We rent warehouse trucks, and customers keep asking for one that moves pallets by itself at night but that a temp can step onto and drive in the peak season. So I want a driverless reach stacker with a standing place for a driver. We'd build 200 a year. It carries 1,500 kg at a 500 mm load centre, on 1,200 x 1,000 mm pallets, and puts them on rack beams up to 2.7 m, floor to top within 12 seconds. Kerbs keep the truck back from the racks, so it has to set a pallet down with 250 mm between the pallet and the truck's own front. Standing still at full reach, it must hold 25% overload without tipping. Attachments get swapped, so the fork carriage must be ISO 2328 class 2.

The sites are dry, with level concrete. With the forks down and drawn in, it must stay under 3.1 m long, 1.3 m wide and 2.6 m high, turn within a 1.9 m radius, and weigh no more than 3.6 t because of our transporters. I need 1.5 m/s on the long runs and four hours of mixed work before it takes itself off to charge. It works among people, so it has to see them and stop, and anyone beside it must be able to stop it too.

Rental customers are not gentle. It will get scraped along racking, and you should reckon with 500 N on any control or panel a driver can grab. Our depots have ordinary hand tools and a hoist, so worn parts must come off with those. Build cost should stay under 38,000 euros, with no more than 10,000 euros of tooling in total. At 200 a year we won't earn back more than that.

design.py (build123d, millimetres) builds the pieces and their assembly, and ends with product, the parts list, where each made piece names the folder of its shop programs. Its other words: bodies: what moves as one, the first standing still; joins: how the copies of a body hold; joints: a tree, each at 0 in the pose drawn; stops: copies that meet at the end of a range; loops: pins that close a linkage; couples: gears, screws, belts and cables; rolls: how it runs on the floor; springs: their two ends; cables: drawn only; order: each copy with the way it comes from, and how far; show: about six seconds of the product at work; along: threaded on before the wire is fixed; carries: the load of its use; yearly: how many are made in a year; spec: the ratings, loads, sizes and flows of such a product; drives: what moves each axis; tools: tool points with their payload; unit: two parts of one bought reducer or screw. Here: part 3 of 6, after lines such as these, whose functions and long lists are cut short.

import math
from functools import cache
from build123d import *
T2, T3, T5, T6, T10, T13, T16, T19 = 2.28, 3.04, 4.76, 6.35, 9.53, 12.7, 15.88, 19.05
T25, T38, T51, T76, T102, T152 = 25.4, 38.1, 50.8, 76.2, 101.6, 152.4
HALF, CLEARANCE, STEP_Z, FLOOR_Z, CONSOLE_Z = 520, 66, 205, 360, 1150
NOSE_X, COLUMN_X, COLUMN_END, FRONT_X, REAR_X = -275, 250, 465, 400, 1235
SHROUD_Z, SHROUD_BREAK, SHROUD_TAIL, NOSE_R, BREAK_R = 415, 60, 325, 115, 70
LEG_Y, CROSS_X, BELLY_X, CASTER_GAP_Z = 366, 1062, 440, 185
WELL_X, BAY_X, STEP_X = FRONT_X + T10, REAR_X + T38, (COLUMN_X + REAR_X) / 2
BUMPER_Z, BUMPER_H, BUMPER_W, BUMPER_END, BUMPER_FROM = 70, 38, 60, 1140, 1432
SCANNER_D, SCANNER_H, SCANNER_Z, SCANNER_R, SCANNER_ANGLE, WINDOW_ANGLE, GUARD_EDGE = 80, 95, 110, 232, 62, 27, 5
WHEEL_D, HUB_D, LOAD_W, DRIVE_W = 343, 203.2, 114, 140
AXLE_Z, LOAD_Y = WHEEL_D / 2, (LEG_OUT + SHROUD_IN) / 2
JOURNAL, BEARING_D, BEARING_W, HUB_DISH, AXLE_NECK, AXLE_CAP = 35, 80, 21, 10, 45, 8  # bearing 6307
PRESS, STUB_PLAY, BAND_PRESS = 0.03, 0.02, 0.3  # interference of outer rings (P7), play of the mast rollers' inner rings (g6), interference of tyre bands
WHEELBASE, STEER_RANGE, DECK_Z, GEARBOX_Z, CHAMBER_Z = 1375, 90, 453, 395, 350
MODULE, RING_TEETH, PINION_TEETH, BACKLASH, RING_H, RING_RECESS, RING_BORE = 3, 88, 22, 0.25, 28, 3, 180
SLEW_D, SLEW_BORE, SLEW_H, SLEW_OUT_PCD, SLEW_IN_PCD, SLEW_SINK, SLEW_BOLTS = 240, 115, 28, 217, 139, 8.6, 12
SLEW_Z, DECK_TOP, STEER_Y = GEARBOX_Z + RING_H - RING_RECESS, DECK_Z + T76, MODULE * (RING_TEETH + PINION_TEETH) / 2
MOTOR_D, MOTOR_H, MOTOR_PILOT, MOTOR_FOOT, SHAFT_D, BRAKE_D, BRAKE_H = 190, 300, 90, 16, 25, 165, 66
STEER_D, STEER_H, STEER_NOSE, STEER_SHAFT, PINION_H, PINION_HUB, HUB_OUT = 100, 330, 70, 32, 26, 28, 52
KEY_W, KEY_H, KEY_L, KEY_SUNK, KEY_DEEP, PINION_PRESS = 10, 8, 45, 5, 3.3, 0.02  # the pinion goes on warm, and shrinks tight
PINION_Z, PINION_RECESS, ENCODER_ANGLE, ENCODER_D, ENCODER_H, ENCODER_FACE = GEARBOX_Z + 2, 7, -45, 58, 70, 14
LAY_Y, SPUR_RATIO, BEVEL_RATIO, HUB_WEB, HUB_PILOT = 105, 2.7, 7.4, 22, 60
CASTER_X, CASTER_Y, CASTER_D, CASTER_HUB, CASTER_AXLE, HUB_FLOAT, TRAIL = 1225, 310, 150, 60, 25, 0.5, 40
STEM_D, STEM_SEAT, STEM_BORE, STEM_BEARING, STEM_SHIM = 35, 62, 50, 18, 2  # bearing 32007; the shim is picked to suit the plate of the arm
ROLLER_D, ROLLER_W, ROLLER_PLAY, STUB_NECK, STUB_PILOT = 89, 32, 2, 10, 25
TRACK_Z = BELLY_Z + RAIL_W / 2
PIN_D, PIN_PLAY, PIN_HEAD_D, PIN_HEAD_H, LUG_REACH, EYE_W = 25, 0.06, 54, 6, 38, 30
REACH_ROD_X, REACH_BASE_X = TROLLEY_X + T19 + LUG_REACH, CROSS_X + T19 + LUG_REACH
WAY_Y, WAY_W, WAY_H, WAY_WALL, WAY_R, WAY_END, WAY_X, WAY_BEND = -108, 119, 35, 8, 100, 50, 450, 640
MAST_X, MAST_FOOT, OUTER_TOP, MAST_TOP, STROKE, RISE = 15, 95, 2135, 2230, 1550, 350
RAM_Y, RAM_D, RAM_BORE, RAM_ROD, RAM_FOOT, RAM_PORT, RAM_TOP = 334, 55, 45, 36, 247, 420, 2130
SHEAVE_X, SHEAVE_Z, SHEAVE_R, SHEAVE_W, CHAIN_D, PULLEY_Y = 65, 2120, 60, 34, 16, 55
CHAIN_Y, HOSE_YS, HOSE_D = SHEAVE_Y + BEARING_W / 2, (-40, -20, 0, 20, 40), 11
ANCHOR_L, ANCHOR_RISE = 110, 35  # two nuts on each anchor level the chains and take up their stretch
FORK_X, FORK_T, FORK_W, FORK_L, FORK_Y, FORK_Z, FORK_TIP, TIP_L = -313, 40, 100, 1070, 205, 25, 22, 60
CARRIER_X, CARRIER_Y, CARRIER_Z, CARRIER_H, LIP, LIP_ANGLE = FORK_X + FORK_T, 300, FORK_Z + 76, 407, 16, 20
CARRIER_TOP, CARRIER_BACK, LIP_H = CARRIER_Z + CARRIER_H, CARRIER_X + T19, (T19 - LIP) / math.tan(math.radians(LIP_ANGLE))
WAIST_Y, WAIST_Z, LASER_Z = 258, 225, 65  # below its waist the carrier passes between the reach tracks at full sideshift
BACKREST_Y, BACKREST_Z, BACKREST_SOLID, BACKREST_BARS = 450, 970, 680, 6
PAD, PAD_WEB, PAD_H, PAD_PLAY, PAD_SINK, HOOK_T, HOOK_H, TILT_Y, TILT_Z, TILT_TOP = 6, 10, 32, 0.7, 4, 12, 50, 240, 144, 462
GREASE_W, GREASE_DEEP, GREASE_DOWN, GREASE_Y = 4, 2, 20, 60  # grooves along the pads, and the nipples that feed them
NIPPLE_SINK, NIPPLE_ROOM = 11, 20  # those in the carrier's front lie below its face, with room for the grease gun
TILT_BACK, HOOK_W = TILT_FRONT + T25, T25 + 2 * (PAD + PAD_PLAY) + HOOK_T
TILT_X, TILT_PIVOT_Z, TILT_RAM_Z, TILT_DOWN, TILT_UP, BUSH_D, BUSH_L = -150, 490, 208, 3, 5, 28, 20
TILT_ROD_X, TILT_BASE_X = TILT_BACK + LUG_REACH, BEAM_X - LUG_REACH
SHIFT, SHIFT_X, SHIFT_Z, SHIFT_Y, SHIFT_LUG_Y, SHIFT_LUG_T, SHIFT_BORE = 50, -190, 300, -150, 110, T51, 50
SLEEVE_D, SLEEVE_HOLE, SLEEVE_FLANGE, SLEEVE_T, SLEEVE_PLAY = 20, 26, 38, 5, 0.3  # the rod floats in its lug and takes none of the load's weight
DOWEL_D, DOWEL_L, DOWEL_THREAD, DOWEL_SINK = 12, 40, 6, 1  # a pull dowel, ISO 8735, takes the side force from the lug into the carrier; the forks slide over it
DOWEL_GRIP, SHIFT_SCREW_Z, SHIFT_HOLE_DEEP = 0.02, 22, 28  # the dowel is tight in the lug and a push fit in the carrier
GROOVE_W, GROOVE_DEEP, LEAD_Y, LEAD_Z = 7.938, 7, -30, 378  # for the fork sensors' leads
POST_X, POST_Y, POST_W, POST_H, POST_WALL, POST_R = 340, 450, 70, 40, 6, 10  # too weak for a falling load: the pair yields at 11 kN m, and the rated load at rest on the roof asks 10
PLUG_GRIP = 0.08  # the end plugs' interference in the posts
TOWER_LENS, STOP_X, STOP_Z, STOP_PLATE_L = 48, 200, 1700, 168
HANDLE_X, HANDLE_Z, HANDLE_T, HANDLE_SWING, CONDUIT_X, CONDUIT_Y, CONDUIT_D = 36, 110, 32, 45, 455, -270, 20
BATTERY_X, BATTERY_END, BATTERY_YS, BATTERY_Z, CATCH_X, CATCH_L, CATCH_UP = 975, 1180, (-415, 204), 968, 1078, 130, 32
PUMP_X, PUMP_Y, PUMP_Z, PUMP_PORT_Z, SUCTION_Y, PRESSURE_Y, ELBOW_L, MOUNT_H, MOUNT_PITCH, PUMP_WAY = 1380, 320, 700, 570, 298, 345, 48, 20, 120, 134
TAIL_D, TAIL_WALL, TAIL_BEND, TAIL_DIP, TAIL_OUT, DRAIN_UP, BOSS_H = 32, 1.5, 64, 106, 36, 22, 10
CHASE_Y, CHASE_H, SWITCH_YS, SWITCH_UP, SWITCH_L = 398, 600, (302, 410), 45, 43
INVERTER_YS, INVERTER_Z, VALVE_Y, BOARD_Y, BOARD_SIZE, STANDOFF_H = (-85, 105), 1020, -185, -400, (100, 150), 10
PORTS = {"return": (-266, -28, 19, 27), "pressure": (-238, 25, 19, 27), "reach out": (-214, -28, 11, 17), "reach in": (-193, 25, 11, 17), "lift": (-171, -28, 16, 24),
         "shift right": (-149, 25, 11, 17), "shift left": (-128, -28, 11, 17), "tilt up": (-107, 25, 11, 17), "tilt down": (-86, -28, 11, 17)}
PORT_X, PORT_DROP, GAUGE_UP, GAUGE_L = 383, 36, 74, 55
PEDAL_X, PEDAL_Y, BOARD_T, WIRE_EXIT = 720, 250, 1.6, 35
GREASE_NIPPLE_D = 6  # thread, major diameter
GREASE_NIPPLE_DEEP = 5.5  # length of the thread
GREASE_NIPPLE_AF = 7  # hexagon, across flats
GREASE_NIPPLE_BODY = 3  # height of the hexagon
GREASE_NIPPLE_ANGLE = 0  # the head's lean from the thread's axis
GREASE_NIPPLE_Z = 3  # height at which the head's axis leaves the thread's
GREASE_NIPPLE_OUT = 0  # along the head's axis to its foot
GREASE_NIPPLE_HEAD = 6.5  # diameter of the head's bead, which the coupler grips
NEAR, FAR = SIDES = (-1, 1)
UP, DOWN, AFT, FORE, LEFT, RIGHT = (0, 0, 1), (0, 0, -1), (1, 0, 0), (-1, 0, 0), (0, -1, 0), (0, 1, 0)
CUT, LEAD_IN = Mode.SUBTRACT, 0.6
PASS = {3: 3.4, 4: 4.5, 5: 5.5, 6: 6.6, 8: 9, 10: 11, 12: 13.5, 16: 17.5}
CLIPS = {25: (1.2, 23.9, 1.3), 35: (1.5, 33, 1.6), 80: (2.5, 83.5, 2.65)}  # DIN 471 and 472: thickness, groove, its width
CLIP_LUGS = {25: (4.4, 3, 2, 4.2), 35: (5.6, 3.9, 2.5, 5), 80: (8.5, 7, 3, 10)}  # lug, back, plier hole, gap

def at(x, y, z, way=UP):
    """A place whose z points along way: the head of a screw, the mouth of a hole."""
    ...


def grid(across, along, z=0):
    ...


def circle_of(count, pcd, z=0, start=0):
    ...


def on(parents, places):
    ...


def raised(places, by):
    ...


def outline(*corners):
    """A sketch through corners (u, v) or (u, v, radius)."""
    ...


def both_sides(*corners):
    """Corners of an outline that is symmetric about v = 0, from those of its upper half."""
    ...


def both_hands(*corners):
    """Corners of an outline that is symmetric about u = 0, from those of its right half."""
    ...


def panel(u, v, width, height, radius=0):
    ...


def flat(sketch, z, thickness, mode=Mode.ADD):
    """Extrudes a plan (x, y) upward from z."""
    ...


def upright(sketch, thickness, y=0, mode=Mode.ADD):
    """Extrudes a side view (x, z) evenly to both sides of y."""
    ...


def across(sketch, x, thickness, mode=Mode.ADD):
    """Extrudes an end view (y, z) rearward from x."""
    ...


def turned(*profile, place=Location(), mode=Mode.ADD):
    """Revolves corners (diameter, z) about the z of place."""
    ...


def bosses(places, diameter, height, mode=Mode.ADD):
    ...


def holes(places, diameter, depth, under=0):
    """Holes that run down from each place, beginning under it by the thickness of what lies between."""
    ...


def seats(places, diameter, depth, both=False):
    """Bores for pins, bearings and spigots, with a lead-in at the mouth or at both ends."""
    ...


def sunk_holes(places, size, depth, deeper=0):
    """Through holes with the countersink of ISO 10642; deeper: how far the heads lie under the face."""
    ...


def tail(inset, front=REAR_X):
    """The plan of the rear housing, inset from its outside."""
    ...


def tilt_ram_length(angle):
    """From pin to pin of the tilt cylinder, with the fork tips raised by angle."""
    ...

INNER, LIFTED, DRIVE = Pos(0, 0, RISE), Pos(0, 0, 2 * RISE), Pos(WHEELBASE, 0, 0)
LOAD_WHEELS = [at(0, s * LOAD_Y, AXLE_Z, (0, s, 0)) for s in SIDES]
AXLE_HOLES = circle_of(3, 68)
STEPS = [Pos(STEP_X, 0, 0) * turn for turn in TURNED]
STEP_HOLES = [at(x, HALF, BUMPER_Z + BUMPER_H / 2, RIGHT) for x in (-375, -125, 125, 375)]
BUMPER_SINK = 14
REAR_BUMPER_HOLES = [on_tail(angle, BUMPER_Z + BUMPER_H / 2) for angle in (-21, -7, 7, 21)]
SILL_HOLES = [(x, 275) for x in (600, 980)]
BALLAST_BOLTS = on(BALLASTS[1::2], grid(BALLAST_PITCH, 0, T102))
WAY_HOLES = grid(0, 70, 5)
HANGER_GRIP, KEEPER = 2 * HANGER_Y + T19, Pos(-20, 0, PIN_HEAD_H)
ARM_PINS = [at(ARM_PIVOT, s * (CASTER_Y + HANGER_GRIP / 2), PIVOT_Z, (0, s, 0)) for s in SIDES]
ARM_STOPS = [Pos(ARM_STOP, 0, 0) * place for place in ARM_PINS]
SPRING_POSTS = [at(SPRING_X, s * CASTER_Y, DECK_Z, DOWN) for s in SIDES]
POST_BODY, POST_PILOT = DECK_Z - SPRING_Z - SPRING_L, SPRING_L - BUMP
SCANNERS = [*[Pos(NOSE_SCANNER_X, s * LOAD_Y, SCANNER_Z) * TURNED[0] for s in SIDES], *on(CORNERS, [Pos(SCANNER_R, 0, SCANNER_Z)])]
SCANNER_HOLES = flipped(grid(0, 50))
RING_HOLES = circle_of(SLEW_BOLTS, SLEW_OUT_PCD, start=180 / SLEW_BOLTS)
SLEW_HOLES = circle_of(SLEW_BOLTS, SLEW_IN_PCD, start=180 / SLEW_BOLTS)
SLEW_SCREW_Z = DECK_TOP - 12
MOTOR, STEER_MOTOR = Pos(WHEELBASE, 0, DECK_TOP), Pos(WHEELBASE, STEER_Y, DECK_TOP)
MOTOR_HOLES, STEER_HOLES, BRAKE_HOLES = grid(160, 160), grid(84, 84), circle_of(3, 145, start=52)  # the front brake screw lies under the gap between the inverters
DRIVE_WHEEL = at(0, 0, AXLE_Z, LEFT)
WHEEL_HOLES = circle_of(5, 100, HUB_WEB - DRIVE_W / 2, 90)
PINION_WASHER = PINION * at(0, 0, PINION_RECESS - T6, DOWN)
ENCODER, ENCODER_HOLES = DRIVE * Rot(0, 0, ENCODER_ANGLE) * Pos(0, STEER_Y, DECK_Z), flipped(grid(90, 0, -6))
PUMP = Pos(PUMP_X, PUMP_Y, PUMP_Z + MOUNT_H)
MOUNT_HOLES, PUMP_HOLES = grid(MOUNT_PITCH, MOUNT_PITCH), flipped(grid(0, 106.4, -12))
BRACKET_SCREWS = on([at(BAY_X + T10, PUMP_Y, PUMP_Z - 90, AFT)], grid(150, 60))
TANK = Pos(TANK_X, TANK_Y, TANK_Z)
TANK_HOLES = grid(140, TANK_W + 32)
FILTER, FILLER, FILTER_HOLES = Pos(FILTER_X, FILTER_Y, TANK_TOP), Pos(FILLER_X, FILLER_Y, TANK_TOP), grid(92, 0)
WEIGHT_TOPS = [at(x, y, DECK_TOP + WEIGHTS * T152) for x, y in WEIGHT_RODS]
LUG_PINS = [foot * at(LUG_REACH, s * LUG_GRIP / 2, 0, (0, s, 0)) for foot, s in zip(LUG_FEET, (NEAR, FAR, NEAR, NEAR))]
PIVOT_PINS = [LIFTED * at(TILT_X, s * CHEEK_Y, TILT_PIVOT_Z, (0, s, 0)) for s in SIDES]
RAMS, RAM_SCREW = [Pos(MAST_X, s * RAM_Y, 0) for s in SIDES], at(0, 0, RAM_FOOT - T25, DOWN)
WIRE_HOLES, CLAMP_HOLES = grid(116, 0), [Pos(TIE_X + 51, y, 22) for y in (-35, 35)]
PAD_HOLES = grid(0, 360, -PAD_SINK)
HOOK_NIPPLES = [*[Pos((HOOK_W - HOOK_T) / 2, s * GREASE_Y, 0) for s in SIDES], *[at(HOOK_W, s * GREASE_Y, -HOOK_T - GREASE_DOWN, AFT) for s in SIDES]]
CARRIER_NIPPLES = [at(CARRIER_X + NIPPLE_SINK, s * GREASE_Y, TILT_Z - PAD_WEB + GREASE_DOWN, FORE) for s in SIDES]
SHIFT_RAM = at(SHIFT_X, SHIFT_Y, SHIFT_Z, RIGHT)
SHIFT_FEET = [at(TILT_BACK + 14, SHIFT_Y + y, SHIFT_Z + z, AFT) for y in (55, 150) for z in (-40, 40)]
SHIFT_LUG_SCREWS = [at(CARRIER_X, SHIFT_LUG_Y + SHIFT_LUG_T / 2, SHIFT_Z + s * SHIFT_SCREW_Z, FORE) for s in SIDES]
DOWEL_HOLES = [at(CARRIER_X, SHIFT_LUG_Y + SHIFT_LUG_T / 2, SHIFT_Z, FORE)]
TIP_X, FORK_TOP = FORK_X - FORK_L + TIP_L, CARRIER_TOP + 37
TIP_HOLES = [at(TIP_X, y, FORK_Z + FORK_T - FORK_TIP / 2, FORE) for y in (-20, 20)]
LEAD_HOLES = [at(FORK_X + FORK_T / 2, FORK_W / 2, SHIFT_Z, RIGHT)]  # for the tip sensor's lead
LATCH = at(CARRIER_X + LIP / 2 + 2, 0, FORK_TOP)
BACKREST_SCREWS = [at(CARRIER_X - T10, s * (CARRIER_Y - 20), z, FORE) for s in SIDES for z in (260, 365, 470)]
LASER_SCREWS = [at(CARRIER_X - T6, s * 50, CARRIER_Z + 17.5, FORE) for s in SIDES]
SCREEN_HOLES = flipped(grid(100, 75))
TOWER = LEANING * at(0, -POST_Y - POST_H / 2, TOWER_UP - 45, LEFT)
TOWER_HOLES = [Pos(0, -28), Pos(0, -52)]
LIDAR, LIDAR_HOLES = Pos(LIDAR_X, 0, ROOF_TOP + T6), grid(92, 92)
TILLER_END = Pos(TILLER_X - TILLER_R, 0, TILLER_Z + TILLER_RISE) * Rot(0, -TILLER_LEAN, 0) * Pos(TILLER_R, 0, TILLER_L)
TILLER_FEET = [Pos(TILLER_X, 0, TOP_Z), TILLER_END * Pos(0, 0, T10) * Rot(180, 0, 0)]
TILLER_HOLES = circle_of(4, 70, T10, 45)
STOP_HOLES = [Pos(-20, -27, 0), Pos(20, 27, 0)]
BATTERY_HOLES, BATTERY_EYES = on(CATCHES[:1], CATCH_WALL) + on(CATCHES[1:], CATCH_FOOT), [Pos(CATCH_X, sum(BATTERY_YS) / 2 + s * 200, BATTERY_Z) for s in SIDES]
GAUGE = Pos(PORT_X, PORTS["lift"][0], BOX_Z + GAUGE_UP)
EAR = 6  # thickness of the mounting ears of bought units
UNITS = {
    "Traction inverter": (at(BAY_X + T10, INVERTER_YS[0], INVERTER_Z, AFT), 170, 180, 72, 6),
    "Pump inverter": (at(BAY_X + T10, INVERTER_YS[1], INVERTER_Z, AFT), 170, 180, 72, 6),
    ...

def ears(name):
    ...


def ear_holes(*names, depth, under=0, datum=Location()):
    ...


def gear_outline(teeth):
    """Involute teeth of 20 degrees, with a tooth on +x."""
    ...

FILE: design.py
def make_tilt_ear():
    with BuildPart() as part:
        upright(outline((TILT_BACK, SHIFT_Z + 46), (TILT_X - 15, SHIFT_Z + 46, 20), (TILT_X + 34, TILT_PIVOT_Z - 20, 30), (TILT_X + 34, TILT_PIVOT_Z + 36, 30),
                        (TILT_X - 40, TILT_PIVOT_Z + 36, 30), (TILT_X - 46, TILT_TOP - 34, 8), (TILT_BACK, TILT_TOP - 34)), T25)
        seats([at(TILT_X, T25 / 2, TILT_PIVOT_Z, RIGHT)], BUSH_D, T25)
    return part.part


def pad_section():
    """A channel with a grease groove along each of its three outer faces."""
    side, half = T25 / 2 + PAD, GREASE_W / 2
    return both_hands((half, -GREASE_DEEP), (half, 0), (side, 0), (side, half - GREASE_DOWN), (side - GREASE_DEEP, half - GREASE_DOWN), (side - GREASE_DEEP, -half - GREASE_DOWN),
                      (side, -half - GREASE_DOWN), (side, -PAD_H), (T25 / 2, -PAD_H), (T25 / 2, -PAD_WEB))


def make_slide_pad():
    with BuildPart() as part:
        upright(outline(*pad_section()), 2 * TILT_Y)
        sunk_holes(PAD_HOLES, 5, PAD_WEB, PAD_SINK)
    return part.part


def make_carrier():
    with BuildPart() as part:
        across(outline(*both_hands((WAIST_Y, CARRIER_Z), (WAIST_Y, WAIST_Z, 8), (CARRIER_Y, WAIST_Z, 8), (CARRIER_Y, CARRIER_TOP))), CARRIER_X, T19)
        for z, inward in ((CARRIER_Z, LIP_H), (CARRIER_TOP, -LIP_H)):
            upright(outline((CARRIER_X + LIP, z), (CARRIER_BACK, z), (CARRIER_BACK, z + inward)), 2 * CARRIER_Y, mode=CUT)
        for y in (-FORK_Y, 70 - FORK_Y, 0, FORK_Y - 70, FORK_Y):  # notches for the fork latches and, in the middle, for attachments
            across(panel(y, CARRIER_TOP, 16, 24, 2), CARRIER_X, T19, CUT)
        across(panel(-30, SHIFT_Z + 40, 200, 130, 20), CARRIER_X, T19, CUT)
        holes(BACKREST_SCREWS, 10, T19, T10)
        holes(CARRIER_NIPPLES, 6, T19 - NIPPLE_SINK)
        holes(raised(CARRIER_NIPPLES, NIPPLE_SINK), NIPPLE_ROOM, NIPPLE_SINK)
        holes(LASER_SCREWS, 8, 16, T6)
        sunk_holes(SHIFT_LUG_SCREWS, 12, T19)
        holes(DOWEL_HOLES, DOWEL_D, T19)
    return part.part


def make_laser_plate():  # holds the pallet laser at the height of a pallet's pockets
    low, high = LASER_Z - 27, CARRIER_Z + 35
    with BuildPart() as part:
        across(panel(0, (low + high) / 2, 132, high - low, 8), CARRIER_X - T6, T6)
        ear_holes("Pallet laser", depth=T6, datum=LIFTED)
        holes(LASER_SCREWS, PASS[8], T6)
    return part.part


def make_carrier_hook():
    with BuildPart() as part:
        upright(outline((0, 0), (HOOK_W, 0), (HOOK_W, -HOOK_H), (HOOK_W - HOOK_T, -HOOK_H), (HOOK_W - HOOK_T, -HOOK_T), (0, -HOOK_T)), 2 * WAIST_Y)
        holes(HOOK_NIPPLES, 6, HOOK_T)  # in the lower hook they stay open and let the old grease out
    return part.part


def make_shift_lug():
    with BuildPart() as part:
        upright(outline((CARRIER_BACK, SHIFT_Z - 35), (SHIFT_X + 28, SHIFT_Z - 35, 20), (SHIFT_X + 28, SHIFT_Z + 35, 20), (CARRIER_BACK, SHIFT_Z + 35)), SHIFT_LUG_T, SHIFT_LUG_Y + SHIFT_LUG_T / 2)
        holes([at(SHIFT_X, SHIFT_LUG_Y + SHIFT_LUG_T, SHIFT_Z, RIGHT)], SLEEVE_HOLE, SHIFT_LUG_T)
        holes(SHIFT_LUG_SCREWS, 12, SHIFT_HOLE_DEEP, T19)
        holes(DOWEL_HOLES, DOWEL_D - DOWEL_GRIP, SHIFT_HOLE_DEEP, T19)
    return part.part


def make_rod_sleeve():  # two are clamped end to end on the sideshift rod, and leave the lug free between their flanges
    length = SLEEVE_T + SLEEVE_PLAY + SHIFT_LUG_T / 2
    with BuildPart() as part:
        turned((PASS[12], 0), (SLEEVE_FLANGE, 0), (SLEEVE_FLANGE, -SLEEVE_T), (SLEEVE_D, -SLEEVE_T), (SLEEVE_D, -length), (PASS[12], -length))
    return part.part


def make_backrest():
    leg, shoulder, bar = FORK_Y + FORK_W / 2 + 5, SHROUD_Z + 30, 32  # to pass between the legs
    pitch = (2 * BACKREST_Y - bar) / BACKREST_BARS
    with BuildPart() as part:
        across(outline(*both_hands((leg, FORK_TOP + 60, 20), (leg, WAIST_Z + 10, 8), (CARRIER_Y, WAIST_Z + 10, 8), (CARRIER_Y + 8, shoulder - 15, 20),
                                   (BACKREST_Y, shoulder + 25, 30), (BACKREST_Y, BACKREST_Z, 45))), CARRIER_X - T10, T10)
        for k in range(BACKREST_BARS):
            across(panel((k + 0.5) * pitch + bar / 2 - BACKREST_Y, (BACKREST_SOLID + BACKREST_Z - bar) / 2, pitch - bar, BACKREST_Z - bar - BACKREST_SOLID, 18), CARRIER_X - T10, T10, CUT)
        holes(BACKREST_SCREWS, PASS[10], T10)
    return part.part


def groove_line():
    shank, blade = FORK_X + FORK_T / 2, FORK_Z + FORK_T - FORK_TIP / 2
    return [(TIP_X - GROOVE_W, blade), (shank - 50, blade), (shank - 20, blade - 3), (shank, blade + 17), (shank, SHIFT_Z - 35)]


def make_fork():
    """A forged fork arm with welded hooks, sold grooved and drilled for a tip sensor."""
    top, lip, hook, deep = FORK_Z + FORK_T, CARRIER_X + LIP + 0.1, CARRIER_BACK + 21, 13
    slope = deep * math.tan(math.radians(LIP_ANGLE))
    with BuildPart() as part:
        upright(outline((TIP_X, top), (TIP_X, top - FORK_TIP), (TIP_X + 420, FORK_Z), (CARRIER_X, FORK_Z, 35), (CARRIER_X, CARRIER_Z - 32), (hook, CARRIER_Z - 24, 6),
                        (hook, CARRIER_Z + deep - 2, 4), (lip + slope, CARRIER_Z + deep - 2), (lip, CARRIER_Z - 2), (CARRIER_X, CARRIER_Z - 2), (CARRIER_X, CARRIER_TOP), (lip, CARRIER_TOP),
                        (lip + slope, CARRIER_TOP - deep), (hook, CARRIER_TOP - deep, 4), (hook, FORK_TOP, 10), (FORK_X, FORK_TOP, 20), (FORK_X, top, 20)), FORK_W)
        holes(TIP_HOLES, 6, 20)
        holes([LATCH], 16, FORK_TOP - CARRIER_TOP)
        holes(LEAD_HOLES, 11, FORK_W)
        with BuildSketch(Plane.XZ.offset(-FORK_W / 2)):
            for a, b in zip(groove_line(), groove_line()[1:]):
                SlotCenterPoint(((a[0] + b[0]) / 2, (a[1] + b[1]) / 2), b, GROOVE_W)
        extrude(amount=GROOVE_DEEP, mode=CUT)
    return part.part


# ---------------------------------------------------------------- standard parts

HEADS = {"ISO4762": {3: (5.5, 3), 4: (7, 4), 5: (8.5, 5), 6: (10, 6), 8: (13, 8), 10: (16, 10), 12: (18, 12), 16: (24, 16)},
         "ISO7380": {4: (7.6, 2.2), 5: (9.5, 2.75), 6: (10.5, 3.3), 8: (14, 4.4), 10: (17.5, 5.5)}}
KEYS = {3: 2.5, 4: 3, 5: 4, 6: 5, 8: 6, 10: 8, 12: 10, 16: 14}
NUTS = {8: (13, 6.8), 12: (18, 10.8), 16: (24, 14.8)}


def hexagon(across_flats):
    with BuildSketch() as sketch:
        RegularPolygon(across_flats / 2, 6, major_radius=False)
    return sketch.sketch


@cache
def make_screw(standard, size, length):
    tip = [(0, -length), (size - 0.15 * size, -length), (size, 0.075 * size - length)]
    with BuildPart() as part:
        if standard == "ISO10642":
            top, key = 0, 0.6 * size
            turned(*tip, (size, -0.62 * size), (2.24 * size, 0), (0, 0))
        elif standard in ("ISO4026", "ROD"):
            top, key = 0, 0.5 * size
            turned(*tip, (size, 0), (0, 0))
        elif standard == "ISO7380":
            (head, top), key = HEADS[standard][size], 0.6 * size
            turned(*tip, (size, 0), (head, 0), (head, 0.15 * top), (0.85 * head, 0.55 * top), (0.5 * head, top), (0, top))
        else:
            (head, top), key = HEADS[standard][size], KEYS[size]
            turned(*tip, (size, 0), (head, 0), (head, 0.9 * top), (head - 0.2 * top, top), (0, top))
        if standard != "ROD":
            flat(hexagon(key), top - 0.4 * size, 0.4 * size, CUT)
    return part.part


def make_nut(size, collar=0):
    width, height = NUTS[size]
    with BuildPart() as part:
        flat(hexagon(width), 0, height)
        if collar:
            turned((0, height), (width - 1.1, height), (width - 1.1, height + collar - 1.2), (width - 3.6, height + collar), (0, height + collar))
        bosses([Location()], size, height + collar, CUT)
    return part.part


def make_dowel():
    """A hardened pin with a lead at its tip, and a thread in its head by which it is drawn out."""
    with BuildPart() as part:
        turned((0, 0), (DOWEL_D - 2, 0), (DOWEL_D, -1), (DOWEL_D, 2.5 - DOWEL_L), (DOWEL_D - 1.3, -DOWEL_L), (0, -DOWEL_L))
        holes([Location()], DOWEL_THREAD, 2 * DOWEL_THREAD)
    return part.part


def make_ring(bore, outside, width, z=0):
    """A bearing's ring, a bush or a band."""
    with BuildPart() as part:
        turned((bore, z), (outside, z), (outside, z + width), (bore, z + width))
    return part.part


def make_circlip(size):
    (thickness, groove, _), (lug, back, hole, gap) = CLIPS[size], CLIP_LUGS[size]
    seat, offset = groove / 2, gap / 2 + hole
    with BuildPart() as part:
        with BuildSketch() as ring:
            with Locations((0, 0.2 * back)):
                Circle(seat + 0.8 * back)
            with Locations((-offset, -0.6 * seat), (offset, -0.6 * seat)):
                Rectangle(2 * hole, seat + lug, align=(Align.CENTER, Align.MAX))
            Circle(seat + lug, mode=Mode.INTERSECT)
            Circle(seat, mode=CUT)
            Rectangle(gap, seat + 2 * lug, align=(Align.CENTER, Align.MAX), mode=CUT)
            fillet(ring.vertices(), 0.15 * back)
            with Locations(*[(s * offset, -math.sqrt((seat + lug - hole) ** 2 - offset ** 2)) for s in SIDES]):
                Circle(hole / 2, mode=CUT)
        extrude(amount=thickness)
    return part.part


def make_bore_circlip(size):
    (thickness, groove, _), (lug, back, hole, gap) = CLIPS[size], CLIP_LUGS[size]
    seat, offset = groove / 2, gap / 2 + hole
    turn = math.asin(offset / (seat - lug + hole))
    with BuildPart() as part:
        with BuildSketch() as ring:
            Circle(seat + back)
            with Locations((0, -0.2 * back)):
                Circle(seat - 0.8 * back, mode=CUT)
            with Locations(Rot(0, 0, math.degrees(turn)) * Pos(-gap / 4, -seat)):
                Rectangle(2 * hole + gap / 2, 2 * lug)
            mirror(about=Plane.YZ)
            Circle(seat, mode=Mode.INTERSECT)
            Rectangle(gap, 2 * seat, align=(Align.CENTER, Align.MAX), mode=CUT)
            fillet(ring.vertices(), 0.2 * back)
            with Locations(*[(s * offset, -(seat - lug + hole) * math.cos(turn)) for s in SIDES]):
                Circle(hole / 2, mode=CUT)
        extrude(amount=thickness)
    return part.part


BALLS, ROLLS = ((50, 5), (64, BEARING_W / 2), (50, BEARING_W - 5)), ((50, 3), (68, 3), (68, BEARING_W - 3), (50, BEARING_W - 3))


def make_inner_ring(row):
    """Of a bearing 35 x 80 x 21, with its row of balls or rollers."""
    with BuildPart() as part:
        turned((JOURNAL, 0), (50, 0), *row, (50, BEARING_W), (JOURNAL, BEARING_W))
    return part.part


def make_outer_ring(row):
    with BuildPart() as part:
        turned((BEARING_D, 0), (50.1, 0), *[(d + 0.1, z + (z - BEARING_W / 2) / 150) for d, z in row], (50.1, BEARING_W), (BEARING_D, BEARING_W))
    return part.part


def make_taper_ring(cone):
    """Cone or cup of a 32007; z = 0 is the cone's back."""
    side, gap = (STEM_D, 0) if cone else (STEM_SEAT, 0.1)
    with BuildPart() as part:
        turned((side, 0), (54 + gap, 0), (46 + gap, STEM_BEARING), (side, STEM_BEARING))
    return part.part


def make_roller_tyre():
    with BuildPart() as part:
        turned((56, 0), (ROLLER_D - 3, 0), (ROLLER_D, 1.5), (ROLLER_D, ROLLER_W - 2), (ROLLER_D - 4, ROLLER_W), (62, ROLLER_W), (56, BEARING_W))
    return part.part


def make_band(width):
    bore = HUB_D + BAND_PRESS - 0.1  # drawn stretched on its hub; as sold its bore is HUB_D
    with BuildPart() as part:
        turned(*both_sides((bore, width / 2), (WHEEL_D - 30, width / 2), (WHEEL_D, width / 2 - 8, 8)))
    return part.part


def make_caster_centre():
    with BuildPart() as part:
        turned((52, 2), (64, 2), (64, 26), (118, 26), (118, 5), (130, 5), (130, 55), (118, 55), (118, 34), (64, 34), (64, 58), (52, 58))
    return part.part


def make_caster_tread():
    with BuildPart() as part:
        turned((130, 5), (CASTER_D, 5, 5), (CASTER_D, 55, 5), (130, 55))
    return part.part


def make_key():
    with BuildPart() as part:
        across(panel(0, KEY_L / 2, KEY_W, KEY_L), STEER_SHAFT / 2 - KEY_SUNK, KEY_H)
    return part.part


def make_buffer(height, studs):
    with BuildPart() as part:
        bosses([Pos(0, 0, -9)], 8, 9 + height + 24 * (studs - 1))
        bosses([Location()], 30, height)
    return part.part


def make_standoff():
    with BuildPart() as part:
        flat(hexagon(5.5), -STANDOFF_H, STANDOFF_H)
        holes([Location()], 3, 6, STANDOFF_H)
        bosses([Pos(0, 0, -STANDOFF_H - 6)], 3, 6)
        holes([Location()], 3, 7)
    return part.part


def make_tube_plug():
    with BuildPart() as part:
        flat(panel(0, 0, POST_H, POST_W, POST_R), 0, 4)
        flat(panel(0, 0, POST_H - 2 * POST_WALL + PLUG_GRIP, POST_W - 2 * POST_WALL + PLUG_GRIP, POST_R - POST_WALL), -5, 5)
    return part.part


def make_grommet(hole, flange):
    bore, barb = hole - 2, hole + 1
    with BuildPart() as part:
        turned((bore, -POST_WALL - 1.5), (hole - 1, -POST_WALL - 1.5), (barb, -POST_WALL), (hole, -POST_WALL), (hole, 0), (flange, 0), (flange, 1.5), (bore, 1.5))
    return part.part


def make_anchor():
    with BuildPart() as part:
        bosses([Pos(0, 0, -ANCHOR_L)], 16, ANCHOR_L)
        upright(panel(0, 24, 24, 48, 3), 30)
        upright(panel(0, 38, 24, 20), CHAIN_D + 2, mode=CUT)
    return part.part

def make_hose_clamp():
    with BuildPart() as part:
        flat(panel(SHEAVE_X + SHEAVE_R + 13, 0, 52, 2 * PULLEY_Y, 4), 0, 22)
        holes([Pos(SHEAVE_X + SHEAVE_R, y, 22) for y in HOSE_YS], HOSE_D + 1, 22)
        holes(CLAMP_HOLES, PASS[5], 22)
    return part.part


def make_chain_end():
    """End link of the energy chain."""
    with BuildPart() as part:
        across(panel(0, WAY_H / 2, WAY_W, WAY_H, 3), -WAY_END / 2, WAY_END)
        across(panel(0, WAY_H / 2 + 5, WAY_W - 2 * WAY_WALL, WAY_H), -WAY_END / 2, WAY_END, CUT)
        sunk_holes(WAY_HOLES, 4, 5)
    return part.part


def make_grease_nipple_nipple():
    lean = math.radians(GREASE_NIPPLE_ANGLE)
    along = (math.sin(lean), 0, math.cos(lean))
    with BuildPart() as nipple:
        Cylinder(GREASE_NIPPLE_D / 2, GREASE_NIPPLE_DEEP, align=(Align.CENTER, Align.CENTER, Align.MAX))
        chamfer(nipple.edges().group_by(Axis.Z)[0], 0.6)
        with BuildSketch():
            RegularPolygon(GREASE_NIPPLE_AF / 2, 6, major_radius=False, rotation=30)  # a flat faces +x
        extrude(amount=GREASE_NIPPLE_BODY)
        with BuildSketch(Plane(origin=(0, 0, GREASE_NIPPLE_Z), x_dir=(along[2], 0, -along[0]), z_dir=(0, -1, 0))):  # half the head
            f = GREASE_NIPPLE_OUT
            Polygon((0, 0), (3, 0), (3, f), (2.45, f + 1.4), (2.45, f + 2.8), (GREASE_NIPPLE_HEAD / 2, f + 3.8), (GREASE_NIPPLE_HEAD / 2, f + 4.9), (1.6, f + 7.5), (0, f + 7.5), align=None)
        revolve(axis=Axis((0, 0, GREASE_NIPPLE_Z), along))
        with Locations(Plane(origin=(0, 0, GREASE_NIPPLE_Z), x_dir=(along[2], 0, -along[0]), z_dir=along).offset(GREASE_NIPPLE_OUT + 7.5)):
            Cylinder(1, 1, mode=Mode.SUBTRACT)
            with Locations((0, 0, -0.9)):
                Sphere(0.9)  # the ball that closes it
        with Locations((0, 0, -GREASE_NIPPLE_DEEP)):
            Cylinder(1.25, GREASE_NIPPLE_DEEP + GREASE_NIPPLE_Z, align=(Align.CENTER, Align.CENTER, Align.MIN), mode=Mode.SUBTRACT)
    return nipple.part


def make_drain_plug():
    with BuildPart() as part:
        turned((0, -12), (22, -12), (22, 0), (27, 0), (27, 4), (0, 4))
        flat(hexagon(10), -4, 8, CUT)
    return part.part


def make_latch():
    with BuildPart() as part:
        turned((0, CARRIER_TOP - FORK_TOP - 11), (13, CARRIER_TOP - FORK_TOP - 11), (13, -24), (16, -24), (16, 14), (25, 18), (25, 30, 4), (0, 30))
        flat(hexagon(22), 0, 6)
    return part.part


# ---------------------------------------------------------------- motors and gearing


def vents(diameter, z, height, count):
    with Locations(*circle_of(count, diameter, z + height / 2, 180 / count)):
        Box(14, 9, height, mode=CUT)


def make_traction_stator():
    with BuildPart() as part:
        flat(panel(0, 0, MOTOR_D, MOTOR_D, 15), 0, MOTOR_FOOT)
        turned((0, -5), (MOTOR_PILOT - 0.04, -5), (MOTOR_PILOT - 0.04, MOTOR_FOOT), (MOTOR_D - 16, MOTOR_FOOT), (MOTOR_D - 16, MOTOR_H - 75), (MOTOR_D, MOTOR_H - 75),
               (MOTOR_D, MOTOR_H - 8), (MOTOR_D - 16, MOTOR_H), (0, MOTOR_H))
        vents(MOTOR_D, MOTOR_H - 60, 44, 20)
        across(panel(0, MOTOR_H - 110, 90, 50, 6), MOTOR_D / 2 - 25, 45)
        turned((0, -5), (SHAFT_D + 0.1, -5), (SHAFT_D + 0.1, 45), (104, 45), (104, MOTOR_H - 60), (SHAFT_D + 0.1, MOTOR_H - 60), (SHAFT_D + 0.1, MOTOR_H), (0, MOTOR_H), mode=CUT)
        holes(raised(MOTOR_HOLES, MOTOR_FOOT), PASS[10], MOTOR_FOOT)
        holes(raised(BRAKE_HOLES, MOTOR_H), 8, 20)
    return part.part


def make_traction_rotor():
    end = CHAMBER_Z + 10 - DECK_TOP
    with BuildPart() as part:
        turned((0, end), (SHAFT_D, end), (SHAFT_D, 45.2), (102, 45.2), (102, MOTOR_H - 60.2), (SHAFT_D, MOTOR_H - 60.2), (SHAFT_D, MOTOR_H + 25), (0, MOTOR_H + 25))
        for z, length in ((end, 36), (MOTOR_H + 0.5, 25)):  # driving flats
            flat(panel(SHAFT_D / 2, 0, 6, SHAFT_D), z, length, CUT)
    return part.part


def flatted_bore(z, length):
    with BuildSketch() as bore:
        Circle(SHAFT_D / 2)
        add(panel(SHAFT_D / 2, 0, 6, SHAFT_D), mode=CUT)
    flat(bore.sketch, z, length, CUT)


def make_brake_body():
    with BuildPart() as part:
        turned((126, 10.6), (BRAKE_D, 10.6), (BRAKE_D, BRAKE_H - 2), (BRAKE_D - 4, BRAKE_H), (44, BRAKE_H), (44, 10.6))
        bosses(BRAKE_HOLES, 14, 11)
        holes(raised(BRAKE_HOLES, BRAKE_H), PASS[8], BRAKE_H)
    return part.part


def make_brake_disc():
    with BuildPart() as part:
        turned((0, 0.5), (124, 0.5), (124, 10.3), (42, 10.3), (42, 25), (0, 25))
        flatted_bore(0, 25)
    return part.part


SPUR_R = LAY_Y / (1 + SPUR_RATIO)
SPUR_Z, CROWN_Y, CROWN_R = CHAMBER_Z + 8, LAY_Y + 19, 74
OUTPUT = at(0, 0, AXLE_Z, RIGHT)


def make_gearbox_case():
    with BuildPart() as part:
        bosses([Pos(0, 0, CHAMBER_Z)], SLEW_D, GEARBOX_Z - CHAMBER_Z)
        bosses([Pos(0, LAY_Y, CHAMBER_Z)], 2 * (LAY_Y - SPUR_R) + 12, GEARBOX_Z - CHAMBER_Z)
        bosses([Pos(0, 0, GEARBOX_Z)], RING_BORE - 0.06, 6)
        turned((0, DRIVE_W / 2 + 16), (2 * CROWN_R + 22, DRIVE_W / 2 + 16, 10), (2 * CROWN_R + 22, 145, 10), (80, 158), (0, 158), place=OUTPUT)
        upright(outline(*both_hands((60, AXLE_Z), (48, CHAMBER_Z - 60, 60), (66, CHAMBER_Z + 1))), 62, DRIVE_W / 2 + 45)
        bosses([Pos(0, LAY_Y, SPUR_Z - 0.2)], 2 * (LAY_Y - SPUR_R) + 1, 20.4, CUT)
        bosses([Pos(0, 0, SPUR_Z - 0.2)], 2 * SPUR_R + 1, 20.4, CUT)
        bosses([Pos(0, 0, SPUR_Z)], 40.1, GEARBOX_Z + 6 - SPUR_Z, CUT)
        bosses([Pos(0, LAY_Y, AXLE_Z + 48)], 36.1, SPUR_Z - AXLE_Z - 48, CUT)
        turned((0, DRIVE_W / 2), (50.1, DRIVE_W / 2), (50.1, CROWN_Y - 0.4), (2 * CROWN_R + 2, CROWN_Y - 0.4), (2 * CROWN_R + 2, CROWN_Y + 14.2), (50.1, CROWN_Y + 14.2),
               (50.1, 150), (0, 150), place=OUTPUT, mode=CUT)
        holes(raised(RING_HOLES, GEARBOX_Z), 8, 15)
    return part.part


def make_gearbox_input():
    with BuildPart() as part:
        turned((0, SPUR_Z), (2 * SPUR_R - 0.5, SPUR_Z), (2 * SPUR_R - 0.5, SPUR_Z + 20), (40, SPUR_Z + 20), (40, GEARBOX_Z), (0, GEARBOX_Z))
        flatted_bore(CHAMBER_Z + 10, 40)
    return part.part


def make_gearbox_layshaft():
    wheel = 2 * (LAY_Y - SPUR_R) - 0.5
    with BuildPart() as part:
        turned((0, AXLE_Z + 50), (28, AXLE_Z + 50), (36, AXLE_Z + CROWN_R), (36, SPUR_Z), (wheel, SPUR_Z), (wheel, SPUR_Z + 20), (0, SPUR_Z + 20), place=Pos(0, LAY_Y, 0))
    return part.part


def make_gearbox_output():
    face = DRIVE_W / 2
    with BuildPart() as part:
        turned((0, face - 12), (HUB_PILOT - 0.04, face - 12), (HUB_PILOT - 0.04, face), (126, face), (126, face + 13), (50, face + 13), (50, CROWN_Y), (2 * CROWN_R, CROWN_Y),
               (2 * CROWN_R, CROWN_Y + 14), (50, CROWN_Y + 14), (50, 149), (0, 149), place=OUTPUT)
        holes(on([DRIVE_WHEEL], WHEEL_HOLES), 12, 13, HUB_WEB)
    return part.part


def make_slew_outer():
    with BuildPart() as part:
        turned((178.2, 0), (SLEW_D - 0.03, 0), (SLEW_D - 0.03, SLEW_H), (178.2, SLEW_H), (178.2, 21), (190.2, SLEW_H / 2), (178.2, 7))
        holes(raised(RING_HOLES, SLEW_H), PASS[8], SLEW_H)
        holes(raised(RING_HOLES, SLEW_H), 14, SLEW_SINK)
    return part.part


def make_slew_inner():
    with BuildPart() as part:
        turned((SLEW_BORE, 0), (178, 0), (178, 7), (190, SLEW_H / 2), (178, 21), (178, SLEW_H), (SLEW_BORE, SLEW_H))
        holes(raised(SLEW_HOLES, SLEW_H), 8, SLEW_H)
    return part.part


def make_steer_case():
    with BuildPart() as part:
        flat(panel(0, 0, STEER_D + 4, STEER_D + 4, 10), 0, 12)
        turned((0, -T76), (STEER_NOSE - 0.04, -T76), (STEER_NOSE - 0.04, 12), (STEER_D, 12), (STEER_D, 100), (STEER_D - 8, 100), (STEER_D - 8, STEER_H - 60),
               (STEER_D, STEER_H - 60), (STEER_D, STEER_H, 8), (0, STEER_H))
        vents(STEER_D, STEER_H - 48, 30, 12)
        turned((0, -T76), (STEER_SHAFT + 8.1, -T76), (STEER_SHAFT + 8.1, 19.8), (60.2, 19.8), (60.2, 40.2), (0, 40.2), mode=CUT)
        holes(raised(STEER_HOLES, 12), PASS[8], 12)
    return part.part


def make_steer_output():
    end, shoulder = PINION_Z + PINION_RECESS + 0.5 - DECK_TOP, PINION_Z + PINION_H + PINION_HUB - DECK_TOP
    with BuildPart() as part:
        turned((0, end), (STEER_SHAFT - 1, end), (STEER_SHAFT + PINION_PRESS, end + 0.5), (STEER_SHAFT + PINION_PRESS, shoulder), (STEER_SHAFT + 8, shoulder), (STEER_SHAFT + 8, 20),
               (60, 20), (60, 40), (0, 40))
        add(Pos(0, 0, PINION_Z + 8 - DECK_TOP) * make_key(), mode=CUT)
        holes([STEER_MOTOR.inverse() * PINION_WASHER], 8, 19, T6 + 0.5)
    return part.part


def make_encoder_case():
    """Reads the steering angle at the ring gear itself; z = 0 is the deck's underside."""
    with BuildPart() as part:
        flat(panel(0, 0, 106, ENCODER_D + 8, 16), -EAR, EAR)
        bosses([Location()], ENCODER_D, ENCODER_H)
        turned((0, -EAR), (12.1, -EAR), (12.1, 9.9), (30.2, 9.9), (30.2, 20.1), (0, 20.1), mode=CUT)
        holes(ENCODER_HOLES, PASS[5], EAR)
    return part.part


def make_encoder_gear():
    low = GEARBOX_Z + (RING_H - ENCODER_FACE) / 2 - DECK_Z
    with BuildPart() as part:
        flat(gear_outline(PINION_TEETH), low, ENCODER_FACE)
        turned((0, low), (12, low), (12, 10), (30, 10), (30, 20), (0, 20))
    return part.part


def make_pump_motor():
    with BuildPart() as part:
        flat(panel(0, 0, MOUNT_PITCH + 32, MOUNT_PITCH + 32, 16), 0, 12)
        turned((0, 12), (124, 12), (124, 50), (MOTOR_D - 10, 70), (MOTOR_D - 10, 110), (MOTOR_D - 20, 110), (MOTOR_D - 20, 290), (MOTOR_D - 10, 290), (MOTOR_D - 10, 360, 8), (0, 360))
        vents(MOTOR_D - 10, 302, 42, 20)
        upright(panel(30, 240, 60, 50, 6), 50, -75)
        holes(raised(MOUNT_HOLES, 12), PASS[8], 12)
        holes([at(0, 0, 0, DOWN)], 82.6, 7)
        holes(PUMP_HOLES, 10, 22, 12)
    return part.part


def make_gear_pump():
    """SAE A two-bolt flange: pilot 82.55, holes 106.4 apart."""
    port = PUMP_PORT_Z - PUMP_Z - MOUNT_H
    with BuildPart() as part:
        flat(panel(0, 0, 84, 78, 18), -125, 125)
        flat(panel(0, 0, 96, 130, 40), -12, 12)
        bosses([Location()], 82.55, 6)
        for y, hose in ((SUCTION_Y, TAIL_D), (PRESSURE_Y, 19)):  # elbows on its rear ports
            flat(panel(0, y - PUMP_Y, hose + 10, hose + 10, 6), port - hose / 2 - 4, -125 - port + hose / 2 + 4)
            bosses([at(0, y - PUMP_Y, port, FORE)], hose, ELBOW_L)
        holes(PUMP_HOLES, PASS[10], 12)
    return part.part


# ---------------------------------------------------------------- hydraulics

PISTON_L, GLAND_L = 24, 26


def make_barrel(bore, tube, rod, start, stroke, eye=True, ports=Location()):
    """Along z from the rear pin or foot; the piston runs from start."""
    end = start + stroke + PISTON_L + GLAND_L
    with BuildPart() as part:
        bosses([Pos(0, 0, start - 12)], tube, end - start + 12)
        if eye:
            upright(outline((-22, -22, 21.9), (22, -22, 21.9), (22, start - 11), (-22, start - 11)), EYE_W)
            holes([at(0, EYE_W / 2, 0, RIGHT)], PIN_D, EYE_W)
        bosses(on([ports], [at(tube / 2 - 8, 0, z, AFT) for z in (start + 2, end - GLAND_L)]), 22, 16)
        bosses([Pos(0, 0, start)], bore, stroke + PISTON_L, CUT)
        bosses([Pos(0, 0, start)], rod + 0.1, end - start, CUT)
    return part.part


def make_piston_rod(bore, rod, start, end, eye=True):
    """The piston's back lies at start, the rod's pin or end at end."""
    with BuildPart() as part:
        bosses([Pos(0, 0, start)], bore - 0.1, PISTON_L)
        bosses([Pos(0, 0, start)], rod, end - start - (30 if eye else 0))
        if eye:
            upright(outline((-rod / 2, end - 32), (rod / 2, end - 32), (22, end - 14), (22, end + 22, 21.9), (-22, end + 22, 21.9), (-22, end - 14)), EYE_W)
            holes([at(0, EYE_W / 2, end, RIGHT)], PIN_D, EYE_W)
        else:
            holes([Pos(0, 0, end)], 16 if rod > 30 else 12, 36)
    return part.part


REACH_RAM = Pos(REACH_BASE_X, 0, TRACK_Z) * Rot(0, -90, 0)
TILT_RAM = LIFTED * Pos(TILT_BASE_X, 0, TILT_RAM_Z) * Rot(0, -90, 0)
TILT_IN, TILT_OUT = tilt_ram_length(-TILT_DOWN) - tilt_ram_length(0), tilt_ram_length(TILT_UP) - tilt_ram_length(0)
REACH_START, TILT_START, RAM_START, SHIFT_START = 85, 43, RAM_TOP - GLAND_L - PISTON_L - STROKE, 24


def make_lift_barrel():
    with BuildPart() as part:
        add(make_barrel(RAM_BORE, RAM_D, RAM_ROD, RAM_START, STROKE, eye=False, ports=Pos(-10, 0, 0)))
        bosses([Pos(0, 0, RAM_FOOT)], RAM_D, RAM_START - 11 - RAM_FOOT)
        turned((RAM_D - 1, RAM_TOP - GLAND_L), (RAM_D + 3, RAM_TOP - GLAND_L + 2), (RAM_D + 3, RAM_TOP), (RAM_D - 1, RAM_TOP))  # gland nut
        holes([at(RAM_D / 2, 0, RAM_PORT, AFT)], 17, 14)
        holes([RAM_SCREW], 12, 30, T25)
    return part.part


def make_shift_barrel():
    with BuildPart() as part:
        add(make_barrel(SHIFT_BORE, SHIFT_BORE + 10, 25, SHIFT_START, 2 * SHIFT, eye=False))
        feet = on([SHIFT_RAM.inverse()], SHIFT_FEET)
        for foot in feet[::2]:
            flat(outline(*both_sides((foot.position.X - 14, 52), (foot.position.X, 52), (foot.position.X, 27), (-18, 20))), foot.position.Z - 12, 24)
        holes(feet, PASS[10], 14)
        bosses([Pos(0, 0, SHIFT_START)], SHIFT_BORE, 2 * SHIFT + PISTON_L, CUT)
    return part.part


def make_filter():
    with BuildPart() as part:
        flat(panel(0, 0, 112, 40, 15), 0, 8)
        turned((0, -520), (28, -520), (28, -170), (64, -170, 10), (64, 0), (76, 0), (76, 48, 6), (40, 56), (0, 56))
        holes(raised(FILTER_HOLES, 8), PASS[6], 8)
    return part.part


def make_filler():
    with BuildPart() as part:
        turned((0, -280), (4, -280), (4, -12), (24, -12), (24, 0), (34, 0), (34, 14), (48, 18), (48, 40, 6), (0, 40))
    return part.part


def make_pressure_sensor():
    with BuildPart() as part:
        turned((0, -12), (12, -12), (12, 0), (19, 0), (19, GAUGE_L - 12), (12, GAUGE_L - 10), (12, GAUGE_L), (0, GAUGE_L))
        flat(hexagon(19), 0, 9)
    return part.part


# ---------------------------------------------------------------- electrics and sensors


def make_unit(name):
    """A case with two mounting flanges."""
    _, width, height, depth, screw = UNITS[name]
    with BuildPart() as part:
        flat(panel(0, 0, width, height + 36, 5), 0, EAR)
        flat(panel(0, 0, width, height, 6), 0, depth - 8)
        if name == "Valve block":
            bosses(grid(170, 110, depth - 8) + grid(56, 110, depth - 8), 38, 20)
            reach = WELL_X - PORT_X
            for y, up, hose, nut in PORTS.values():  # elbows toward the mast, with the hoses' nuts
                flat(panel(y - VALVE_Y, up, hose + 4, hose + 4, 3), -reach - hose / 2 - 2, reach + hose / 2 + 2)
                bosses([at(y - VALVE_Y, up, -reach, LEFT)], hose, PORT_DROP)
                extrude(at(y - VALVE_Y, up - PORT_DROP, -reach, RIGHT) * hexagon(nut), 18)
            flat(panel(GAUGE.position.Y - VALVE_Y, GAUGE_UP - 12, 26, 24, 2), -reach - 13, reach + 13)
            holes([UNITS[name][0].inverse() * GAUGE], 12, 15)
        elif name.endswith("inverter"):
            bosses([Pos(30 * k, -60, depth - 8) for k in range(-2, 3)], 16, 12)
            flat(panel(0, 50, 60, 28, 3), depth - 8, 14)
        elif name == "Computer":
            for k in range(-7, 8):
                flat(panel(12 * k, 0, 3, height - 12), depth - 8, 8)
        elif name == "Charging contacts":
            for side in SIDES:
                flat(panel(0, side * height / 4, width - 20, height / 3, 4), depth - 8, 8)
        elif name == "Sounder":
            bosses([Pos(0, 0, depth - 8)], 0.8 * min(width, height), 8)
        else:
            flat(panel(0, 0, 0.8 * width, 0.6 * height, 4), depth - 8, 8)
        holes(ears(name), PASS[screw], EAR)
    return part.part


def make_battery():
    x, y, length = (BATTERY_X + BATTERY_END) / 2, sum(BATTERY_YS) / 2, BATTERY_YS[1] - BATTERY_YS[0]
    with BuildPart() as part:
        flat(panel(x, y, BATTERY_END - BATTERY_X, length, 12), FLOOR_Z, BATTERY_Z - FLOOR_Z - 24)
        flat(panel(x, y, BATTERY_END - BATTERY_X + 4, length + 4, 14), BATTERY_Z - 24, 24)
        chamfer(part.faces().sort_by(Axis.Z)[-1].edges(), 5)
        holes(BATTERY_HOLES, 8, 16, T5)
        holes(BATTERY_EYES, 12, 22)  # for eye bolts
    return part.part


def make_scanner():
    with BuildPart() as part:
        turned((0, 0), (SCANNER_D, 0), (SCANNER_D, 42, 3), (SCANNER_D - 18, 46), (SCANNER_D - 8, SCANNER_H - 12), (SCANNER_D - 2, SCANNER_H - 12), (SCANNER_D - 2, SCANNER_H, 4), (0, SCANNER_H))
        holes(SCANNER_HOLES, 5, 12)
    return part.part


def make_lidar():
    with BuildPart() as part:
        flat(panel(0, 0, 106, 106, 7), 0, EAR)
        turned((0, EAR), (103, EAR), (103, 18), (99, 19), (99, 60, 28), (0, 60))
        holes(raised(LIDAR_HOLES, EAR), PASS[5], EAR)
    return part.part


def make_camera(length, width, height, places, size):
    with BuildPart() as part:
        flat(panel(0, 0, length, width, 6), 0, height)
        holes([at(length / 2, s * width / 4, height / 2, AFT) for s in SIDES], 0.3 * min(width, height), 2)
        holes(places, size, 10)
    return part.part


def make_screen():
    with BuildPart() as part:
        flat(panel(0, 0, 190, 140, 10), 0, 28)
        flat(panel(0, 0, 154, 110, 2), 26, 2, CUT)
        holes(SCREEN_HOLES, 4, 10)
    return part.part


def make_screen_glass():
    with BuildPart() as part:
        flat(panel(0, 0, 151, 107, 2), 26, 2)
    return part.part


TOWER_AXIS = Pos(*(TOWER * Pos(0, 0, 38)).position + Vector(0, 0, 62))
BAYONET = [(36, 0), (36, 3), (41, 3), (41, 6), (0, 6)]  # each tier locks on the ring of the one below


def make_tower_base():
    with BuildPart() as part:
        extrude(TOWER * panel(0, -22, 36, 84, 6), EAR, dir=LEFT)
        extrude(TOWER * panel(0, 0, 30, 34, 6), 50, dir=LEFT)
        turned((0, -70), (26, -70), (26, -22), (50, -18), (50, 0), *BAYONET, place=TOWER_AXIS)
        holes(on([TOWER], raised(TOWER_HOLES, EAR)), PASS[4], EAR)
    return part.part


def make_tower_lens(last=False):
    top = [(0, TOWER_LENS)] if last else [(d, z + TOWER_LENS) for d, z in BAYONET]
    with BuildPart() as part:
        turned(*BAYONET[::-1], (50, 0), (50, TOWER_LENS, 3), *top)
    return part.part


def make_stop_box():
    with BuildPart() as part:
        flat(panel(0, 0, 68, 68, 5), 0, 53)
        holes(raised(STOP_HOLES, 53), 8, 53 - EAR)
        holes(raised(STOP_HOLES, EAR), PASS[4], EAR)
    return part.part


def make_stop_head(z):
    with BuildPart() as part:
        turned((0, 0), (29.5, 0), (29.5, 11), (22, 11), (22, 20), (40, 20), (40, 39, 8), (0, 39), place=Pos(0, 0, z))
    return part.part


def make_panel_switch(key):
    with BuildPart() as part:
        turned((0, -SWITCH_L), (20, -SWITCH_L), (20, -14), (22, -14), (22, 0), (29.5, 0), (29.5, 8 if key else 3), (0, 8 if key else 3))
        if key:
            flat(panel(0, 0, 2.5, 9), -10, 18, CUT)
    return part.part


TILLER_HEAD = Pos(*(TILLER_END * Pos(0, 0, T10)).position + Vector(14, 0, 0))
HANDLE = TILLER_HEAD * at(HANDLE_X, 0, HANDLE_Z, AFT)


def make_tiller_head():
    """Holds the handle's bearing, its centring spring and its angle sensor."""
    with BuildPart() as part:
        loft([TILLER_HEAD * Pos(x, 0, z) * panel(0, 0, length, width, 20) for x, z, length, width in ((-18, 22, 74, 84), (0, 70, 104, 130), (2, 135, 104, 150), (4, 165, 80, 120))])
        across(panel(0, HANDLE.position.Z, 300, 300), HANDLE.position.X - 2, 100, CUT)
        bosses([TILLER_END * Pos(0, 0, T10)], 96, 18)
        turned((0, 0), (30.2, 0), (30.2, -21.9), (40.2, -21.9), (40.2, -32.1), (0, -32.1), place=HANDLE, mode=CUT)
        ends = [HANDLE * Rot(0, 0, s * HANDLE_SWING - 90) for s in SIDES]  # of the slot in which the handle's stop pin runs
        revolve(ends[0] * (Plane.XZ * panel(32, -5.5, 8.1, 11)), HANDLE.z_axis, 2 * HANDLE_SWING, mode=CUT)
        holes(on(ends, [Pos(32, 0, 0)]), 8.1, 11)
        holes(on(TILLER_FEET[1:], TILLER_HOLES), 6, 14, T10)
    return part.part


def make_tiller_handle():
    """Both hands turn it to steer; its grips carry the travel thumbwheels and the buttons."""
    with BuildPart() as part:
        with BuildSketch() as loops:
            add(outline(*both_hands((70, -55, 40), (215, -35, 32), (215, 48, 32))))
            for side in SIDES:
                add(outline((side * 90, -26, 12), (side * 187, -12, 12), (side * 187, 20, 12), (side * 90, 20, 12)), mode=CUT)
        extrude(loops.sketch, HANDLE_T)
        fillet(part.faces().sort_by(Axis.Z)[-1].edges(), 8)
        turned((0, 0), (30, 0), (30, -22), (40, -22), (40, -32), (0, -32))
        bosses([at(0, -32, 0, DOWN)], 8, 10)
    return part.part


def make_wire_sensor():
    with BuildPart() as part:
        flat(panel(0, 0, 132, 44, 4), 0, EAR)
        upright(panel(0, 50, 100, 100, 49), 44)
        flat(panel(0, 0, 60, 44), 0, 30)
        bosses([Pos(WIRE_EXIT, 0, 60)], 18, 55)
        holes(raised(WIRE_HOLES, EAR), PASS[5], EAR)
    return part.part


def make_fork_tip():
    with BuildPart() as part:
        flat(outline(*both_sides((TIP_X, FORK_W / 2), (TIP_X - TIP_L + 25, FORK_W / 2, 8), (TIP_X - TIP_L, 28, 6), (TIP_X - TIP_L, 6), (TIP_X - TIP_L + 20, 6))), FORK_Z + FORK_T - FORK_TIP, FORK_TIP)
        holes(raised(TIP_HOLES, TIP_L), 11, TIP_L - 14)
        holes(raised(TIP_HOLES, 14), PASS[6], 14)
    return part.part


def make_side_bumper(side):
    with BuildPart() as part:
        flat(outline((COLUMN_X, side * HALF), (BUMPER_END + 30, side * HALF), (BUMPER_END, side * (HALF + BUMPER_W), 15), (COLUMN_X, side * (HALF + BUMPER_W), 15)), BUMPER_Z, BUMPER_H)
        places = on([STEPS[side > 0]], STEP_HOLES)
        holes(raised(places, BUMPER_W), 11, BUMPER_W - BUMPER_SINK)
        holes(raised(places, BUMPER_SINK), PASS[6], BUMPER_SINK)
    return part.part


def make_rear_bumper():
    with BuildPart() as part:
        flat(tail(-BUMPER_W - 10), BUMPER_Z, BUMPER_H)
        flat(tail(0), BUMPER_Z, BUMPER_H, CUT)
        flat(outline(*both_sides((BUMPER_FROM - 5, HALF - 45), (BUMPER_FROM + 65, HALF + 100), (REAR_X - 1, HALF + 100))), BUMPER_Z, BUMPER_H, CUT)
        holes(raised(REAR_BUMPER_HOLES, BUMPER_W + 11), 11, BUMPER_W + 11 - BUMPER_SINK)
        holes(raised(REAR_BUMPER_HOLES, BUMPER_SINK), PASS[6], BUMPER_SINK + 1)
    return part.part


def unit_screws(*names):
    return [place for name in names for place in on([UNITS[name][0]], ears(name))]


# Screws: standard, size, length, places.
# Those of wheels, drive unit, pins, mast, carriage and guard are class 10.9 and set with threadlocker, which is not listed
SCREWS = {
    "Axle screw": ("ISO7380", 8, 20, on(raised(LOAD_WHEELS, HALF - LOAD_Y + AXLE_CAP), AXLE_HOLES)),
    "Scanner screw": ("ISO7380", 5, 16, raised(on(SCANNERS[:2], SCANNER_HOLES), T6) + raised(on(SCANNERS[2:], SCANNER_HOLES), T10)),
    "Sill screw": ("ISO4762", 12, 40, [at(x, s * LEG_Y, z, (0, -s, 0)) for s in SIDES for x, z in SILL_HOLES]),
    "Ballast bolt": ("ISO4762", 16, 220, BALLAST_BOLTS),
    "Arm stop": ("ISO4762", 12, 150, ARM_STOPS),
    "Pin screw": ("ISO4762", 6, 16, on(ARM_PINS + LUG_PINS + PIVOT_PINS, [KEEPER])),
    "Spring post screw": ("ISO4762", 12, 140, raised(SPRING_POSTS, POST_BODY)),
    "Ring screw": ("ISO4762", 8, 55, on([DRIVE], raised(RING_HOLES, SLEW_Z + SLEW_H - SLEW_SINK))),
    "Slew screw": ("ISO4762", 8, 90, on([DRIVE], raised(SLEW_HOLES, SLEW_SCREW_Z))),
    "Wheel bolt": ("ISO4762", 12, 35, on([DRIVE * DRIVE_WHEEL], WHEEL_HOLES)),
    "Motor screw": ("ISO4762", 10, 35, on([MOTOR], raised(MOTOR_HOLES, MOTOR_FOOT))),
    "Brake screw": ("ISO4762", 8, 80, on([MOTOR], raised(BRAKE_HOLES, MOTOR_H + BRAKE_H))),
    "Steering screw": ("ISO4762", 8, 25, on([STEER_MOTOR], raised(STEER_HOLES, 12))),
    "Pinion screw": ("ISO10642", 8, 20, [PINION_WASHER]),
    "Encoder screw": ("ISO4762", 5, 16, on([ENCODER], ENCODER_HOLES)),
    "Bracket screw": ("ISO4762", 10, 30, BRACKET_SCREWS),
    "Pump screw": ("ISO4762", 10, 30, on([PUMP], PUMP_HOLES)),
    "Tank screw": ("ISO4762", 8, 20, on([TANK], TANK_HOLES)),
    "Filter screw": ("ISO4762", 6, 16, on([FILTER], raised(FILTER_HOLES, 8))),
    "Weight rod": ("ROD", 16, 500, raised(WEIGHT_TOPS, 18)),
    "Inverter screw": ("ISO4762", 6, 30, unit_screws("Traction inverter", "Pump inverter")),
    "Unit screw": ("ISO4762", 6, 16, unit_screws("Steering controller", "Contactor", "Battery plug", "Valve block", "Charging contacts")),
